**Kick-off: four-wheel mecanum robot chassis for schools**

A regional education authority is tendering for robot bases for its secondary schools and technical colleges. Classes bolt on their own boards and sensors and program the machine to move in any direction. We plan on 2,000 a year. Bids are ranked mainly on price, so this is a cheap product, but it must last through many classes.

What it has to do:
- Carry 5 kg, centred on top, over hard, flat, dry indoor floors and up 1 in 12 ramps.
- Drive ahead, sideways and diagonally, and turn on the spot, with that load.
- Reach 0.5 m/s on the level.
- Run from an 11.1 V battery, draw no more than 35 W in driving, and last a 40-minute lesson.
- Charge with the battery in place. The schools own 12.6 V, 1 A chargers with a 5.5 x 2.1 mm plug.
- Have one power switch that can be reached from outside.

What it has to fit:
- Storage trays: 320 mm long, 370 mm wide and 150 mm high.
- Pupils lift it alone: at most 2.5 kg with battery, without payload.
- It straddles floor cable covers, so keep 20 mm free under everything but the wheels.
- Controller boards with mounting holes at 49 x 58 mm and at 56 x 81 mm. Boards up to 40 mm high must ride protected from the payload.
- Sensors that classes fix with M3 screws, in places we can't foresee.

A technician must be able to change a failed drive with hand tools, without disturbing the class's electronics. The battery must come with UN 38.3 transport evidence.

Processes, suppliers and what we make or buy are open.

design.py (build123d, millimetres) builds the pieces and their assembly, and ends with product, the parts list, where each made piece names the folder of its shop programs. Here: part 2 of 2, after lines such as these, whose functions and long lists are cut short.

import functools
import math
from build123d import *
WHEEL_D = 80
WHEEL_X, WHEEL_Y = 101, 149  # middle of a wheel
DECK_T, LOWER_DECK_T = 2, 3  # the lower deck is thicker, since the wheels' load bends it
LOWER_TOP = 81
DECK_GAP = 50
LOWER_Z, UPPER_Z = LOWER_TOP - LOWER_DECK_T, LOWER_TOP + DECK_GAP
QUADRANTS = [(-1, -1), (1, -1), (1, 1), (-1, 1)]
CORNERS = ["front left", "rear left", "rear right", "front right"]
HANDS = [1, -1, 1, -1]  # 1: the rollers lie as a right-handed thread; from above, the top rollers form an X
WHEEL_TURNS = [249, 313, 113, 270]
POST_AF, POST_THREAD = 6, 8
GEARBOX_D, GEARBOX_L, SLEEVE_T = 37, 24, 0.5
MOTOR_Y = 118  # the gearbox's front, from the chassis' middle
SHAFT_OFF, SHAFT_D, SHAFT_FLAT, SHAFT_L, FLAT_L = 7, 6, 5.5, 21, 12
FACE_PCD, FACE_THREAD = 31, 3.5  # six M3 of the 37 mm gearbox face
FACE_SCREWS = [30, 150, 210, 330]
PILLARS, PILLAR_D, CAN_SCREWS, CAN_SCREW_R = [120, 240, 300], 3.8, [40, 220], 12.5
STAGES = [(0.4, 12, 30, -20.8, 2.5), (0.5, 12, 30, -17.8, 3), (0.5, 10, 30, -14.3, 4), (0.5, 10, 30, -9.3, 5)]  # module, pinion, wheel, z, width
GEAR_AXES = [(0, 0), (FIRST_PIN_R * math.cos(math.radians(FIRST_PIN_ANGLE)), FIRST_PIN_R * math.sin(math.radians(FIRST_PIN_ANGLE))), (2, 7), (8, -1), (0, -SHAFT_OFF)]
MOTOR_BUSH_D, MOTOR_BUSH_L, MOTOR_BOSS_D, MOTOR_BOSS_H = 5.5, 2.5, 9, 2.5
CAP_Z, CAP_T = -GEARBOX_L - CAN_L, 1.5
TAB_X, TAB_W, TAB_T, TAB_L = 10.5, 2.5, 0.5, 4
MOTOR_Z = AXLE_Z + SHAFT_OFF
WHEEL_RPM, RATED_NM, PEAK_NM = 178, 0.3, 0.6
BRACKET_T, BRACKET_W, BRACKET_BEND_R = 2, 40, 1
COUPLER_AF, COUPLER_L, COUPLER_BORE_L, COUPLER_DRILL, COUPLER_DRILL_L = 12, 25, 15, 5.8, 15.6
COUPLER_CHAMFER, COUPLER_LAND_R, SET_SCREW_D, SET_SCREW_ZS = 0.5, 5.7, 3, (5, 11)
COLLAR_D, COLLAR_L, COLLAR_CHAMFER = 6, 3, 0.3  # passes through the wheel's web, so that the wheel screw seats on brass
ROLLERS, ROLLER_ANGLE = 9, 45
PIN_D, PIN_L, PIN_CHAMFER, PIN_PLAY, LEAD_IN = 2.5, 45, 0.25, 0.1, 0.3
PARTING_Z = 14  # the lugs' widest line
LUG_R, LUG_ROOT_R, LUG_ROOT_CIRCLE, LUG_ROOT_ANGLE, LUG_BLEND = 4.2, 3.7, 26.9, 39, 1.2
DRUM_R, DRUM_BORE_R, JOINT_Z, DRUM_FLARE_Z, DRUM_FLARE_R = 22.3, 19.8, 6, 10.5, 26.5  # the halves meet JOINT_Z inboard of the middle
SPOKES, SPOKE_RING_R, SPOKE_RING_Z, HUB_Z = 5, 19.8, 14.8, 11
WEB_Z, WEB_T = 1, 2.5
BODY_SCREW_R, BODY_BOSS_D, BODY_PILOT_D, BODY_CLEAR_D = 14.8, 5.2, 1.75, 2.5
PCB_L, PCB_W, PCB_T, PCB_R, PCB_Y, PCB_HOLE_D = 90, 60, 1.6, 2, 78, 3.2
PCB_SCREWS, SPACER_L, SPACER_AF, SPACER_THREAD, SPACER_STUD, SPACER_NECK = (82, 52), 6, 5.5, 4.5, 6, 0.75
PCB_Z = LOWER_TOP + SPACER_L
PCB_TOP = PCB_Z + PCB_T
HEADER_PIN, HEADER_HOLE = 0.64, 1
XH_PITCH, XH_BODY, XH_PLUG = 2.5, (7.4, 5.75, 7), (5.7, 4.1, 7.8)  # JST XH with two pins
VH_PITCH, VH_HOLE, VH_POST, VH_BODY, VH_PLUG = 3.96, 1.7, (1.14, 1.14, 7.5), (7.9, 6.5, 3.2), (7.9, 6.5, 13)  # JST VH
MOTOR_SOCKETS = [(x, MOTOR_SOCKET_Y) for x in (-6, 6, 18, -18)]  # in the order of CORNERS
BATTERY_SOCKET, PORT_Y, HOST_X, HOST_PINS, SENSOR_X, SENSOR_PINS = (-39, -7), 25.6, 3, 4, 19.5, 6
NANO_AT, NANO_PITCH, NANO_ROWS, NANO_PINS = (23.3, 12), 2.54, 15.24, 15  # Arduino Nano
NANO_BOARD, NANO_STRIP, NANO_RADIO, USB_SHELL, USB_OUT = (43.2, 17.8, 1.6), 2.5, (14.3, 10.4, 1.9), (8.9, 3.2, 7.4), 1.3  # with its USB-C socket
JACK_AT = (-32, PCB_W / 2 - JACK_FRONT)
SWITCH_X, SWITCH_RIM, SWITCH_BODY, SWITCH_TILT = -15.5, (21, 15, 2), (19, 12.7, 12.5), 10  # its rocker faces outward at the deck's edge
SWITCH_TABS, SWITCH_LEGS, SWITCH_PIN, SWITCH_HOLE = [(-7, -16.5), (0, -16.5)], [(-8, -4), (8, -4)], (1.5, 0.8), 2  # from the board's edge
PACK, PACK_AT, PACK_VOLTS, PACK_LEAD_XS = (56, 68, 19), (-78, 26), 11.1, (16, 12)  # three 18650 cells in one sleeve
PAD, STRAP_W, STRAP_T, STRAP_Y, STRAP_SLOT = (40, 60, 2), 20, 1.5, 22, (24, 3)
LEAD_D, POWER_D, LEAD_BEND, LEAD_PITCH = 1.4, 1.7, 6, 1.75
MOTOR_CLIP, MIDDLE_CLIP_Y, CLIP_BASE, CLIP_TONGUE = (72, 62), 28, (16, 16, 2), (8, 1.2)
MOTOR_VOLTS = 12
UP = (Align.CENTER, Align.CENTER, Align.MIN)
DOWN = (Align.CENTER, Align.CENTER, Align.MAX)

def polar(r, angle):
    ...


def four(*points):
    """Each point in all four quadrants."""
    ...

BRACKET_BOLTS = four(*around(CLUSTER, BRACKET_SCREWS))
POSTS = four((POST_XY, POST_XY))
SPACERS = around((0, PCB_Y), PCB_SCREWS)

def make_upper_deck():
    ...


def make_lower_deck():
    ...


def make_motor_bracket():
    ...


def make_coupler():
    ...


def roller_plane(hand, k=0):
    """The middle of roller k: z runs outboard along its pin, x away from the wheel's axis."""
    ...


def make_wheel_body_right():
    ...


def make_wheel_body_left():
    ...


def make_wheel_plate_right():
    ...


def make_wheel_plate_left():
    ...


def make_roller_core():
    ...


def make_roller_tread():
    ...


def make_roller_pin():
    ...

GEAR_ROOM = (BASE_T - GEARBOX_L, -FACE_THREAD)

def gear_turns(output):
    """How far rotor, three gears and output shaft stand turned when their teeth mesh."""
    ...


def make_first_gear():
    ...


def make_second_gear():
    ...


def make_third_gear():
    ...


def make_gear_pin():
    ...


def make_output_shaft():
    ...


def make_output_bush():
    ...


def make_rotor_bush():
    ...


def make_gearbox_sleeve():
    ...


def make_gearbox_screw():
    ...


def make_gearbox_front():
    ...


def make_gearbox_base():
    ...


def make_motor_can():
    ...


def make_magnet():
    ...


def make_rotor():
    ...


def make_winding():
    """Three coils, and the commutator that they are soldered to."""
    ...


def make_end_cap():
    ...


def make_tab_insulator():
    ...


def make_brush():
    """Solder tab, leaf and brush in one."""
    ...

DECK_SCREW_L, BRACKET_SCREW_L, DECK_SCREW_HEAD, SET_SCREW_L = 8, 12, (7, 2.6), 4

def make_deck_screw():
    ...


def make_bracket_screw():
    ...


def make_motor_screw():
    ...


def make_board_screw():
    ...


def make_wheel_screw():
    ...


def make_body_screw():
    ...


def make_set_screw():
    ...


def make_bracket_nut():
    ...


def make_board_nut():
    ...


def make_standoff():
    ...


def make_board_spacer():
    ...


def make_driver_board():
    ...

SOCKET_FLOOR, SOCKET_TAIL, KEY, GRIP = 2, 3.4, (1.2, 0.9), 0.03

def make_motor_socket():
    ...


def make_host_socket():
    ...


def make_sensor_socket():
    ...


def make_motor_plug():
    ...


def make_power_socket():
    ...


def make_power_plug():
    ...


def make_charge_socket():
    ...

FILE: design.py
def make_controller():
    """The module on its two pin strips, with its radio at one end and its USB-C socket at the other."""
    top, (width, height, depth) = NANO_STRIP + NANO_BOARD[2], USB_SHELL
    mouth = Plane.YZ.offset(NANO_BOARD[0] / 2 + USB_OUT)
    with BuildPart() as module:
        with GridLocations(0, NANO_ROWS, 1, 2):
            Box(NANO_PINS * NANO_PITCH, NANO_STRIP, NANO_STRIP, align=UP)
        with GridLocations(NANO_PITCH, NANO_ROWS, NANO_PINS, 2):
            Box(HEADER_PIN, HEADER_PIN, SOCKET_TAIL, align=DOWN)
        with Locations((0, 0, NANO_STRIP)):
            Box(*NANO_BOARD, align=UP)
        with Locations(((NANO_RADIO[0] - NANO_BOARD[0]) / 2, 0, top)):
            Box(*NANO_RADIO, align=UP)
        for wall, mode in ((0, Mode.ADD), (0.3, Mode.SUBTRACT)):
            with BuildSketch(mouth):
                with Locations((0, top + height / 2)):
                    RectangleRounded(width - 2 * wall, height - 2 * wall, height / 2.5 - wall)
            extrude(amount=4 * wall - depth, mode=mode)
    return module.part


def make_cable_clip():
    """A pad that sticks to the deck, and a tongue that holds four leads flat against it."""
    half, (width, thickness) = CLIP_BASE[1] / 2, CLIP_TONGUE
    pad, top = CLIP_BASE[2], CLIP_BASE[2] + LEAD_D
    with BuildPart() as clip:
        Box(*CLIP_BASE, align=UP)
        fillet(clip.edges().filter_by(Axis.Z), 1.5)
        with BuildSketch(Plane.YZ):
            Polygon((half - 1, pad), (half - 1, top + thickness), (1 - half, top + thickness), (1 - half, top + 0.5), (3 - half, top - 0.6), (3.5 - half, top),
                    (half - 1 - thickness, top), (half - 1 - thickness, pad), align=None)
        extrude(amount=width / 2, both=True)
    return clip.part


ROCKER_R, ROCKER_W, ROCKER_Z = 8.3, 11, SWITCH_RIM[2] / 2


def make_switch_housing():
    """It faces along z and lies on the board with its +y side; two legs take the finger's push."""
    _, height, depth = SWITCH_BODY
    with BuildPart() as housing:
        Box(*SWITCH_RIM, align=UP)
        fillet(housing.edges().filter_by(Axis.Z), 1)
        Box(*SWITCH_BODY, align=DOWN)
        with Locations((0, 0, -4.6)):
            Box(2 * ROCKER_R + 0.3, ROCKER_W + 0.3, depth, align=UP, mode=Mode.SUBTRACT)
        with Locations(Location((0, 0, ROCKER_Z), (90, 0, 0))):
            Cylinder(0.65, ROCKER_W + 1.2, mode=Mode.SUBTRACT)
        for x, z in SWITCH_TABS:
            with Locations((x, 0, z)):
                Box(*SWITCH_PIN, -z - depth, align=UP)
                Box(SWITCH_PIN[0], height / 2 + SOCKET_TAIL, SWITCH_PIN[1], align=(Align.CENTER, Align.MIN, Align.CENTER))
        with Locations(*[(x, height / 2, z) for x, z in SWITCH_LEGS]):
            Box(SWITCH_PIN[0], SOCKET_TAIL, SWITCH_PIN[1], align=(Align.CENTER, Align.MIN, Align.CENTER))
    return housing.part


def make_switch_rocker():
    dip = ROCKER_Z + 0.3
    rise = dip + ROCKER_R * math.tan(math.radians(SWITCH_TILT))
    with BuildPart() as rocker:
        with BuildSketch(Plane.XZ):
            Circle(ROCKER_R)
            Polygon((0, dip), (-ROCKER_R, rise), (-ROCKER_R, -2), (ROCKER_R, -2), (ROCKER_R, rise), align=None, mode=Mode.INTERSECT)
        extrude(amount=ROCKER_W / 2, both=True)
        Cylinder(0.6, ROCKER_W + 1.1, rotation=(90, 0, 0))
    return rocker.part


def make_battery_pack():
    width, length, height = PACK
    with BuildPart() as pack:
        with BuildSketch(Plane.XZ):
            SlotOverall(width, height, align=(Align.CENTER, Align.MIN))
        extrude(amount=length / 2, both=True)
        fillet(pack.faces().filter_by(Axis.Y).edges(), 1.5)
    return pack.part


def make_battery_pad():
    with BuildPart() as pad:
        Box(*PAD, align=UP)
    return pad.part


def make_battery_strap():
    """Drawn tight over the pack and under the deck; its overlap is left undrawn"""
    width, _, height = PACK
    with BuildPart() as strap:
        for out, mode in ((STRAP_T, Mode.ADD), (0, Mode.SUBTRACT)):
            with BuildSketch(Plane.XZ) as loop:
                with Locations((0, -LOWER_DECK_T - out)):
                    Rectangle(width + 2 * out, LOWER_DECK_T + PAD[2] + height + 2 * out, align=(Align.CENTER, Align.MIN))
                fillet(loop.vertices().group_by(Axis.Y)[-1], height / 2 + out)
                if out:
                    fillet(loop.vertices().group_by(Axis.Y)[0], out)
            extrude(amount=STRAP_W / 2, both=True, mode=mode)
    return strap.part


# ---------------------------------------------------------------- places

MOTORS = [Plane((sx * WHEEL_X, sy * MOTOR_Y, MOTOR_Z), (-sy, 0, 0), (0, sy, 0)).location for sx, sy in QUADRANTS]
SHAFTS = [[motor * Location(axis, turn) for axis, turn in zip(GEAR_AXES, gear_turns(output))] for motor, output in zip(MOTORS, WHEEL_TURNS)]  # rotor, three gears, output
WHEELS = [shafts[-1] * Pos(0, 0, WHEEL_Y - MOTOR_Y) for shafts in SHAFTS]
COUPLERS = [wheel * Pos(0, 0, WEB_Z - COUPLER_L) for wheel in WHEELS]
ROLLER_PLACES = [wheel * roller_plane(hand, k).location for wheel, hand in zip(WHEELS, HANDS) for k in range(ROLLERS)]
FLIP = Rot(180, 0, 0)
BOARD = Pos(0, PCB_Y, PCB_TOP)
SWITCH_PLACE = BOARD * Plane((SWITCH_X, PCB_W / 2, SWITCH_BODY[1] / 2), (1, 0, 0), (0, 1, 0)).location
MOTOR_SOCKET_PLACES = [BOARD * Pos(x, y, -PCB_T) * FLIP for x, y in MOTOR_SOCKETS]
POWER_SOCKET_PLACE = BOARD * Pos(BATTERY_SOCKET)
PACK_PLACE = Pos(*PACK_AT, LOWER_TOP + PAD[2])
CLIP_PLACES = [*(Pos(x, y, LOWER_Z) * FLIP for x, y in four(MOTOR_CLIP)), *(Pos(0, s * MIDDLE_CLIP_Y, LOWER_Z) * Rot(0, 0, 90) * FLIP for s in (-1, 1))]


def at(place, *point):
    """A point of a placed piece, in the product's frame."""
    return [round(v, 3) for v in (place * Pos(*point)).position]


def way(place, *direction):
    return [round(v, 5) for v in (place * Pos(*direction)).position - place.position]


def cable(d, colour, *corners):
    """A lead along straight runs, with a round bend at each corner."""
    points = [Vector(*p) for p in corners]
    runs = [(b - a).normalized() for a, b in zip(points, points[1:])]
    through = [(points[0], runs[0])]
    for corner, come, go in zip(points[1:], runs, runs[1:]):
        cut = LEAD_BEND * math.tan(math.radians(come.get_angle(go)) / 2)
        through += [(corner - come * cut, come), (corner + go * cut, go)]
    through.append((points[-1], runs[-1]))
    return {"d": d, "finish": f"{colour} plastic", "through": [["frame", [round(v, 2) for v in p], [round(v, 3) for v in run]] for p, run in through]}


def motor_lead(k, side):
    """From a tab (side -1 is plus) up to the motor's own clip, along the deck, and from below into its plug."""
    (sx, sy), (clip_x, clip_y), clip_z = QUADRANTS[k], MOTOR_CLIP, LOWER_Z - CLIP_BASE[2] - LEAD_D / 2
    tab, pin = at(MOTORS[k], side * TAB_X, 0, CAP_Z - TAB_L), at(MOTOR_SOCKET_PLACES[k], side * XH_PITCH / 2, 0, SOCKET_FLOOR + XH_PLUG[2])
    outer, reach, turn = -side * sx * sy, CLIP_BASE[0] / 2, LEAD_BEND + 1
    rise_y, lane_y, lane_x = tab[1] - sy * turn, sy * (clip_y + outer * LEAD_PITCH / 2), sx * (1 - outer / 2) * LEAD_PITCH
    low = pin[2] - turn - (LEAD_PITCH if side * sx < 0 else 0)
    if sy > 0:
        along = [(sx * (clip_x - reach), lane_y, clip_z), (sx * (clip_x - 3 * reach), lane_y, low)]
    else:  # the left motors' leads cross to the board in the two middle clips
        along = [(lane_x, lane_y, clip_z), (lane_x, MIDDLE_CLIP_Y + reach - 1, clip_z), (lane_x, MIDDLE_CLIP_Y + 2 * reach, low)]
    return cable(LEAD_D, "red" if side < 0 else "black", tab, (tab[0], rise_y, MOTOR_Z), (tab[0], rise_y, clip_z - turn), (sx * (clip_x + reach), lane_y, clip_z), *along, (*pin[:2], low), pin)


def battery_lead(side):
    """From the pack's end up and over, and down into its plug."""
    start, pin = at(PACK_PLACE, PACK_LEAD_XS[side > 0], PACK[1] / 2, PACK[2] / 2), at(POWER_SOCKET_PLACE, side * VH_PITCH / 2, 0, VH_BODY[2] + VH_PLUG[2])
    top = pin[2] + LEAD_BEND + 1 + (VH_PITCH if side > 0 else 0)
    return cable(POWER_D, "red" if side < 0 else "black", start, (start[0], pin[1], start[2]), (start[0], pin[1], top), (*pin[:2], top), pin)


if __name__ == "__main__":
    body_right, plate_right, body_left, plate_left = make_wheel_body_right(), make_wheel_plate_right(), make_wheel_body_left(), make_wheel_plate_left()
    core, tread, pin, body_screw, wheel_screw = make_roller_core(), make_roller_tread(), make_roller_pin(), make_body_screw(), make_wheel_screw()
    bracket, coupler, set_screw, motor_screw = make_motor_bracket(), make_coupler(), make_set_screw(), make_motor_screw()
    deck_screw, bracket_screw, bracket_nut, standoff = make_deck_screw(), make_bracket_screw(), make_bracket_nut(), make_standoff()
    front, base, sleeve, output_bush, gear_pin, gearbox_screw = make_gearbox_front(), make_gearbox_base(), make_gearbox_sleeve(), make_output_bush(), make_gear_pin(), make_gearbox_screw()
    first, second, third, output = make_first_gear(), make_second_gear(), make_third_gear(), make_output_shaft()
    can, magnet, cap, insulator, brush, rotor_bush, rotor, winding = make_motor_can(), make_magnet(), make_end_cap(), make_tab_insulator(), make_brush(), make_rotor_bush(), make_rotor(), make_winding()
    spacer, board_screw, board_nut, motor_socket, motor_plug, clip = make_board_spacer(), make_board_screw(), make_board_nut(), make_motor_socket(), make_motor_plug(), make_cable_clip()
    right, left = ([wheel for wheel, hand in zip(WHEELS, HANDS) if hand == h] for h in (1, -1))
    assembly = Compound(children=[
        Pos(0, 0, LOWER_Z) * make_lower_deck(),  # Lower deck-1
        Pos(0, 0, UPPER_Z) * make_upper_deck(),  # Upper deck-1
        *[Pos(x, y, LOWER_TOP) * standoff for x, y in POSTS],  # Standoff
        *[Pos(x, y, LOWER_TOP) * bracket_screw for x, y in BRACKET_BOLTS],  # Bracket screw
        *[Pos(x, y, LOWER_Z) * FLIP * deck_screw for x, y in POSTS],  # Deck screw
        *[Pos(x, y, UPPER_Z + DECK_T) * deck_screw for x, y in POSTS],  # Deck screw
        *[Pos(x, y, LOWER_Z - BRACKET_T) * FLIP * bracket_nut for x, y in BRACKET_BOLTS],  # Bracket nut
        *[m * bracket for m in MOTORS],  # Motor bracket
        *[m * Pos(*polar(FACE_PCD / 2, a), BRACKET_T) * motor_screw for m in MOTORS for a in FACE_SCREWS],  # Motor screw
        *[m * front for m in MOTORS],  # Gearbox front
        *[m * base for m in MOTORS],  # Gearbox base
        *[m * Pos(0, 0, -GEARBOX_L) * sleeve for m in MOTORS],  # Gearbox sleeve
        *[m * Pos(*GEAR_AXES[-1], -FACE_THREAD) * output_bush for m in MOTORS],  # Output bush
        *[m * Pos(axis) * gear_pin for m in MOTORS for axis in GEAR_AXES[1:4]],  # Gear pin
        *[m * p * gearbox_screw for m in MOTORS for p in [*(Pos(polar(FACE_PCD / 2, a)) for a in PILLARS), *(Pos(*polar(CAN_SCREW_R, a), GEAR_ROOM[0]) for a in CAN_SCREWS)]],  # Gearbox screw
        *[m * can for m in MOTORS],  # Motor can
        *[m * Rot(0, 0, a) * magnet for m in MOTORS for a in (0, 180)],  # Magnet
        *[m * cap for m in MOTORS],  # End cap
        *[m * Rot(0, 0, a) * insulator for m in MOTORS for a in (0, 180)],  # Tab insulator
        *[m * Rot(0, 0, a) * brush for m in MOTORS for a in (0, 180)],  # Brush
        *[m * Pos(0, 0, z) * rotor_bush for m in MOTORS for z in (-GEARBOX_L - 1, CAP_Z - MOTOR_BOSS_H + 0.6)],  # Rotor bush
        *[s[0] * rotor for s in SHAFTS],  # Rotor
        *[s[0] * winding for s in SHAFTS],  # Winding
        *[s[1] * first for s in SHAFTS],  # First gear
        *[s[2] * second for s in SHAFTS],  # Second gear
        *[s[3] * third for s in SHAFTS],  # Third gear
        *[s[4] * output for s in SHAFTS],  # Output shaft
        *[c * Rot(0, 0, -90) * coupler for c in COUPLERS],  # Coupler
        *[c * Pos(SHAFT_FLAT - SHAFT_D / 2 + SET_SCREW_L, 0, z) * Rot(0, 90, 0) * set_screw for c in COUPLERS for z in SET_SCREW_ZS],  # Set screw
        *[w * body_left for w in left],  # Wheel body left
        *[w * body_right for w in right],  # Wheel body right
        *[w * FLIP * plate_left for w in left],  # Wheel plate left
        *[w * FLIP * plate_right for w in right],  # Wheel plate right
        *[w * Pos(*polar(BODY_SCREW_R, k * 360 / SPOKES), -JOINT_Z - WEB_T) * FLIP * body_screw for w in WHEELS for k in range(SPOKES)],  # Body screw
        *[w * Pos(0, 0, WEB_Z + COLLAR_L) * wheel_screw for w in WHEELS],  # Wheel screw
        *[r * pin for r in ROLLER_PLACES],  # Roller pin
        *[r * core for r in ROLLER_PLACES],  # Roller core
        *[r * tread for r in ROLLER_PLACES],  # Roller tread
        Pos(0, PCB_Y, PCB_Z) * make_driver_board(),  # Driver board-1
        *[Pos(x, y, LOWER_TOP) * spacer for x, y in SPACERS],  # Board spacer
        *[Pos(x, y, LOWER_Z) * FLIP * board_nut for x, y in SPACERS],  # Board nut
        *[Pos(x, y, PCB_TOP) * board_screw for x, y in SPACERS],  # Board screw
        BOARD * Pos(NANO_AT) * make_controller(),  # Controller-1
        *[p * motor_socket for p in MOTOR_SOCKET_PLACES],  # Motor socket
        *[p * Pos(0, 0, SOCKET_FLOOR) * motor_plug for p in MOTOR_SOCKET_PLACES],  # Motor plug
        POWER_SOCKET_PLACE * make_power_socket(),  # Power socket-1
        POWER_SOCKET_PLACE * Pos(0, 0, VH_BODY[2]) * make_power_plug(),  # Power plug-1
        BOARD * Pos(JACK_AT) * make_charge_socket(),  # Charge socket-1
        BOARD * Pos(HOST_X, PORT_Y) * make_host_socket(),  # Host socket-1
        BOARD * Pos(SENSOR_X, PORT_Y) * make_sensor_socket(),  # Sensor socket-1
        SWITCH_PLACE * make_switch_housing(),  # Switch housing-1
        SWITCH_PLACE * Pos(0, 0, ROCKER_Z) * Rot(0, -SWITCH_TILT, 0) * make_switch_rocker(),  # Switch rocker-1
        *[p * clip for p in CLIP_PLACES],  # Cable clip
        Pos(*PACK_AT, LOWER_TOP) * make_battery_pad(),  # Battery pad-1
        PACK_PLACE * make_battery_pack(),  # Battery pack-1
        Pos(PACK_AT[0], STRAP_Y, LOWER_TOP) * make_battery_strap(),  # Battery strap-1
    ])

    def copies(piece, first, count=1):
        return [f"{piece}-{n}" for n in range(first, first + count)]

    def of_corner(piece, k, each=1):
        return copies(piece, k * each + 1, each)

    def wheel_half(piece, k):
        return f"{piece} {'right' if HANDS[k] > 0 else 'left'}-{HANDS[:k + 1].count(HANDS[k])}"

    def put(names, direction, travel):
        return {"put": names, "from": direction, "travel": travel}

    def thread(male, d, pitch, start, end):
        return {"male": male, "d": d, "pitch": pitch, "from": start, "to": end}

    def tapped_ends(d, pitch, length, depth):
        return [thread(False, d, pitch, [0, 0, 0], [0, 0, depth]), thread(False, d, pitch, [0, 0, length], [0, 0, length - depth])]

    GEARMOTOR = "gear motor 37 mm with 56:1 spur gearbox, 12 V, 178 rpm, 0.3 N m, 2.3 A stall"
    GEARMOTOR_PARTS = {
        "Gearbox front": (1, "zinc", "zinc", 22), "Gearbox base": (1, "zinc", "zinc", 18), "Gearbox sleeve": (1, "steel", "chrome", 10), "Output bush": (1, "sintered bronze", "bronze", 1.4),
        "Gear pin": (3, "steel", "steel", 0.5), "Gearbox screw": (5, "steel", "zinc steel", 0.15), "Motor can": (1, "steel", "#d2c27c paint", 26), "Magnet": (2, "ferrite", "dark grey plastic", 11),
        "End cap": (1, "steel", "#b4b4b0 paint", 9), "Tab insulator": (2, "pa66", "#7a6a3c plastic", 0.04), "Brush": (2, "brass", "brass", 0.3), "Rotor bush": (2, "sintered bronze", "bronze", 0.3), "Rotor": (1, "steel", "steel", 21),
        "Winding": (1, "copper", "copper", 10), "First gear": (1, "steel", "steel", 3), "Second gear": (1, "steel", "steel", 4.5), "Third gear": (1, "steel", "steel", 6), "Output shaft": (1, "steel", "steel", 12)}
    TRAIN = ["Rotor", "First gear", "Second gear", "Third gear", "Output shaft"]
    SWITCH_UNIT = "rocker switch KCD1, right-angle board mount with support legs, 1-pole, 10 A"
    ON_BOARD = ["Controller-1", "Power socket-1", "Charge socket-1", "Host socket-1", "Sensor socket-1"]
    ABOVE, BELOW, AXLE = [0, 0, 1], [0, 0, -1], [0, -1, 0]

    pieces = {
        "Lower deck": {"folder": "lower_deck", "material": "aluminium 5052-H32", "finish": "black anodised"},
        "Upper deck": {"folder": "upper_deck", "material": "aluminium 5052-H32", "finish": "black anodised"},
        "Motor bracket": {"folder": "motor_bracket", "material": "steel DC01", "finish": "black paint"},
        "Coupler": {"folder": "coupler", "material": "brass C360", "finish": "brass"},
        **{f"Wheel {half} {hand}": {"folder": f"wheel_{half}_{hand}", "material": "ABS", "finish": "#2e2f33 plastic"} for half in ("body", "plate") for hand in ("left", "right")},
        "Roller core": {"folder": "roller_core", "material": "PA6", "finish": "white plastic"},
        "Roller tread": {"folder": "roller_tread", "material": "TPE", "finish": "black rubber"},
        "Driver board": {"folder": "driver_board", "material": "FR4", "finish": "black plastic"},
        **{name: {"bought": GEARMOTOR, "material": material, "finish": finish, "grams": grams} for name, (_, material, finish, grams) in GEARMOTOR_PARTS.items()},
        "Standoff": {"bought": "hexagon standoff M4 x 50, female-female, 6 across flats, brass", "material": "brass", "finish": "brass", "grams": 11.5, "threads": tapped_ends(4, 0.7, DECK_GAP, POST_THREAD)},
        "Board spacer": {"bought": "male-female hexagon standoff M3 x 6 + 6, 5.5 across flats, brass", "material": "brass", "finish": "brass", "grams": 1.41,
                         "threads": [thread(False, 3, 0.5, [0, 0, SPACER_L], [0, 0, SPACER_L - SPACER_THREAD]), thread(True, 3, 0.5, [0, 0, -SPACER_NECK], [0, 0, -SPACER_STUD])]},
        "Deck screw": {"bought": "pan head screw JIS B1111 M4x8, cross recess", "material": "steel", "finish": "blackened steel", "grams": 1.4, "threads": [thread(True, 4, 0.7, [0, 0, 0], [0, 0, -DECK_SCREW_L])]},
        "Bracket screw": {"bought": "pan head screw JIS B1111 M4x12, cross recess", "material": "steel", "finish": "blackened steel", "grams": 1.8, "threads": [thread(True, 4, 0.7, [0, 0, 0], [0, 0, -BRACKET_SCREW_L])]},
        "Bracket nut": {"bought": "ISO10511 M4"},
        "Motor screw": {"bought": "ISO7045 M3x5", "finish": "blackened steel"},
        "Set screw": {"bought": "ISO4026 M3x4", "finish": "blackened steel"},
        "Wheel screw": {"bought": "ISO7045 M4x8", "finish": "blackened steel"},  # with a nylon locking patch, since threadlocker cracks ABS; drawn plain
        "Body screw": {"bought": "TAPPING 2.2x9.5", "finish": "blackened steel"},
        "Roller pin": {"bought": "axle pin 2.5 x 45, hardened and ground steel, chamfered ends", "material": "steel", "finish": "steel", "grams": 1.7},
        "Board screw": {"bought": "ISO7045 M3x5", "finish": "blackened steel"},
        "Board nut": {"bought": "ISO4032 M3", "finish": "blackened steel"},
        "Controller": {"bought": "Arduino Nano ESP32 module with pin strips, Wi-Fi, Bluetooth and USB-C, 6 to 21 V", "material": "FR4", "finish": "#123c48 plastic", "grams": 5},
        "Motor socket": {"bought": "JST B2B-XH-A header, 2 pins, 3 A", "material": "PA6", "finish": "white plastic", "grams": 0.3},
        "Motor plug": {"bought": "JST XHP-2 plug with crimp contacts, 3 A", "material": "PA6", "finish": "white plastic", "grams": 0.3},
        "Power socket": {"bought": "JST B2P-VH header, 2 pins, 10 A", "material": "PA6", "finish": "white plastic", "grams": 0.6},
        "Power plug": {"bought": "JST VHR-2N plug with crimp contacts, 10 A", "material": "PA6", "finish": "white plastic", "grams": 0.9},
        "Charge socket": {"bought": "DC socket 5.5 x 2.1, right-angle board mount, 3 A", "material": "pa66", "finish": "black plastic", "grams": 1.5},
        "Host socket": {"bought": "JST B4B-XH-A header, 4 pins, 3 A", "material": "PA6", "finish": "white plastic", "grams": 0.5},
        "Sensor socket": {"bought": "JST B6B-XH-A header, 6 pins, 3 A", "material": "PA6", "finish": "white plastic", "grams": 0.7},
        "Cable clip": {"bought": "self-adhesive flat cable clip 16 x 16, nylon", "material": "pa66", "finish": "black plastic", "grams": 0.6},
        "Switch housing": {"bought": SWITCH_UNIT, "material": "pa66", "finish": "black plastic", "grams": 3},
        "Switch rocker": {"bought": SWITCH_UNIT, "material": "pa66", "finish": "black plastic", "grams": 1},
        "Battery pack": {"bought": "lithium-ion battery pack 3S1P 18650, 11.1 V 2.6 Ah, 10 A, shrink-sleeved, with protection and balancing board and thermistor", "material": "PVC", "finish": "black plastic", "grams": 150},
        "Battery pad": {"bought": "self-adhesive non-slip battery pad 40 x 60 x 2, silicone rubber", "material": "silicone rubber", "finish": "black rubber", "grams": 5.5},
        "Battery strap": {"bought": "hook-and-loop battery strap 20 x 200, nylon", "material": "pa66", "finish": "black plastic", "grams": 4, "flexible": True}}
    pieces["Gearbox front"]["threads"] = [thread(False, 3, 0.5, [*p, 0], [*p, -FACE_THREAD]) for p in (polar(FACE_PCD / 2, FACE_SCREWS[0] + 60 * k) for k in range(6))]

    bodies = {"frame": ["Lower deck-1"], "rocker": ["Switch rocker-1"]}
    joints = [{"name": "main switch", "type": "hinge", "on": "frame", "moves": "rocker", "at": at(SWITCH_PLACE, 0, 0, ROCKER_Z), "axis": way(SWITCH_PLACE, 0, 1, 0), "range": [0, 2 * SWITCH_TILT], "holds_by": ["Switch rocker-1", "Switch housing-1"]}]
    joins = [*[[c, "Lower deck-1", "glue"] for c in ("Battery pad-1", *copies("Cable clip", 1, len(CLIP_PLACES)))], *[["Battery strap-1", c, "tie"] for c in ("Battery pack-1", "Lower deck-1")],
             *[[c, "Driver board-1", "solder"] for c in (*ON_BOARD, "Switch housing-1", *copies("Motor socket", 1, 4))],
             *[[plug, plug.replace("plug", "socket"), "press"] for plug in ("Power plug-1", *copies("Motor plug", 1, 4))]]
    couples, drives, tyres, wheel_groups = [], [], [], []
    for k, corner in enumerate(CORNERS):
        wheel, body, plate, inboard = f"{corner} wheel", wheel_half("Wheel body", k), wheel_half("Wheel plate", k), way(WHEELS[k], 0, 0, -1)
        train, shafts = [f"{piece}-{k + 1}" for piece in TRAIN], [*(f"{corner} {piece.lower()}" for piece in TRAIN[:-1]), wheel]
        bodies |= {name: [copy] for name, copy in zip(shafts, train)}
        bodies[shafts[0]] += of_corner("Winding", k)
        bodies[wheel] += [body, plate, *of_corner("Coupler", k), *of_corner("Set screw", k, len(SET_SCREW_ZS)), *of_corner("Wheel screw", k), *of_corner("Body screw", k, SPOKES), *of_corner("Roller pin", k, ROLLERS)]
        joints += [{"name": name, "type": "hinge", "on": "frame", "moves": name, "at": at(place, 0, 0, 0), "axis": AXLE} for name, place in reversed(list(zip(shafts, [*SHAFTS[k][:-1], WHEELS[k]])))]
        couples += [{"follows": shafts[s], "drive": shafts[s + 1], "ratio": -STAGES[s][2] / STAGES[s][1], "between": train[s:s + 2]} for s in reversed(range(len(STAGES)))]
        drives.append({"joint": wheel, "by": [f"Motor can-{k + 1}", train[0]], "rated": RATED_NM, "peak": PEAK_NM, "speed": round(WHEEL_RPM * 6 * PACK_VOLTS / MOTOR_VOLTS), "brake": False})
        tyres.append([wheel, *of_corner("Roller tread", k, ROLLERS)])
        steps = [{"put": [body]}]
        for n in range(k * ROLLERS + 1, (k + 1) * ROLLERS + 1):
            roller, place = f"{corner} roller {n - k * ROLLERS}", ROLLER_PLACES[n - 1]
            bodies[roller] = [f"Roller core-{n}", f"Roller tread-{n}"]
            joints.append({"name": roller, "type": "hinge", "on": wheel, "moves": roller, "at": at(place, 0, 0, 0), "axis": way(place, 0, 0, 1)})
            joins.append([f"Roller tread-{n}", f"Roller core-{n}", "overmould"])
            wheel_groups.append({"group": roller, "steps": [{"put": [f"Roller core-{n}"]}, put([f"Roller tread-{n}"], way(place, 1, 0, 0), 20)]})  # the tread is moulded on, not pushed on
            steps += [put([f"Roller pin-{n}"], way(place, 0, 0, -1), PIN_L), put([f"@{roller}"], way(place, 0, 0, -1), PIN_L)]
        wheel_groups.append({"group": wheel, "steps": [*steps, put([plate], inboard, 30), put(of_corner("Body screw", k, SPOKES), inboard, 25)]})

    # Each wheel is built face down in a nest that holds its rollers; pins and thrust bosses get silicone grease
    # Deck, motor, set and board screws and the board's nuts go in with removable threadlocker
    order = [*wheel_groups, {"put": ["Lower deck-1"]},
             put(copies("Motor bracket", 1, 4), BELOW, 20), put(copies("Bracket screw", 1, 16), ABOVE, 15), put(copies("Bracket nut", 1, 16), BELOW, 15),
             put(copies("Standoff", 1, 4), ABOVE, 15), put(copies("Deck screw", 1, 4), BELOW, 15),
             put(copies("Board spacer", 1, 4), ABOVE, 15), put(copies("Board nut", 1, 4), BELOW, 15), put(copies("Cable clip", 1, len(CLIP_PLACES)), BELOW, 10)]
    for k, corner in enumerate(CORNERS):
        outboard = way(WHEELS[k], 0, 0, 1)
        order += [put([copy for name, (each, *_) in GEARMOTOR_PARTS.items() for copy in of_corner(name, k, each)], way(WHEELS[k], 0, 0, -1), SHAFT_L + 5),
                  put(of_corner("Motor screw", k, len(FACE_SCREWS)), outboard, 15), put(of_corner("Coupler", k), outboard, 20), put(of_corner("Set screw", k, len(SET_SCREW_ZS)), way(WHEELS[k], 1, 0, 0), 8),
                  put([f"@{corner} wheel"], outboard, 35), put(of_corner("Wheel screw", k), outboard, 30)]

    order += [{"group": "board", "steps": [{"put": ["Driver board-1"]}, put(ON_BOARD, ABOVE, 10), put(["Switch housing-1", "Switch rocker-1"], ABOVE, 20), put(copies("Motor socket", 1, 4), BELOW, 10)]},
              put(["@board"], ABOVE, 60), put(copies("Board screw", 1, 4), ABOVE, 15), put(copies("Motor plug", 1, 4), BELOW, 15),
              put(["Battery pad-1"], ABOVE, 10), put(["Battery pack-1"], ABOVE, 20), {"put": ["Battery strap-1"], "in_place": "tied"}, put(["Power plug-1"], ABOVE, 15),
              put(["Upper deck-1"], ABOVE, 20), put(copies("Deck screw", 5, 4), ABOVE, 15)]

    product = {
        "name": "MC809 double-deck mecanum chassis",
        "yearly": 2000,
        "pieces": pieces,
        "bodies": bodies,
        "joins": joins,
        "joints": joints,
        "couples": couples,
        "drives": drives,
        "rolls": {"along": [-1, 0, 0], "wheels": tyres},
        "tools": [{"on": "Upper deck-1", "at": [0, 0, UPPER_Z + DECK_T], "payload_kg": 5}],
        "carries": [{"on": ["Upper deck-1"], "newtons": 49}],
        # Rail VM, 11.1 V, 7.5 A at most: battery pack -> 20 AWG leads -> keyed J5 -> fuse F5 8 A -> rocker switch SW1, which cuts all drives -> reverse-polarity MOSFET Q1 -> bridges, host port and, through diode D2, the controller, whose USB supply thus can't reach the bridges.
        # Charging, 12.6 V, 1 A: socket J6 -> diode D1 -> F5 -> the pack, which stays in place.
        # Rail +3V3, 0.1 A: the regulator on the controller A1, for the bridges' reference and the sensor port J8 (four inputs). Host port J7: VM through the 1.1 A resettable fuse F6, and a 3.3 V serial line.
        # Front left, rear left, rear right and front right motor: bridges U1 to U4 (DRV8231A, PWM on both inputs, limited to 1.57 A, current read by A1)
        #   -> resettable fuses F1 to F4 (hold 1.1 A, trip 1.95 A) -> J1 to J4 under the board -> the motor's own plug, and a red and a black 22 AWG lead to its tabs.
        # Commands come by A1's own radio, its USB socket or J7; it stops a motor that stays at its limit, and all four when commands cease.
        # A1 must also hold the four motors' currents to 2.6 A in total, or 1.5 A with a board on J7, to keep the chassis within 35 W.
        "cables": [*(motor_lead(k, side) for k in range(4) for side in (-1, 1)), *(battery_lead(side) for side in (-1, 1))],
        "order": order,
        "show": [{"move": {"main switch": 2 * SWITCH_TILT}, "seconds": 0.5}, {"move": {"roll": 400}, "seconds": 2.25}, {"move": {"roll": 0}, "seconds": 2.25},
                 {"move": {name: 360 for name in bodies if "roller" in name}, "seconds": 1}],
        "spec": {"size": [2 * WHEEL_X + WHEEL_D, 2 * (WHEEL_Y + PARTING_Z + LUG_R), UPPER_Z + DECK_T + DECK_SCREW_HEAD[1]], "volts": PACK_VOLTS, "watts": 35,
                 "loads": [{"joint": "rear left wheel", "newton_metres": PEAK_NM}],
                 "grams": 2400}}
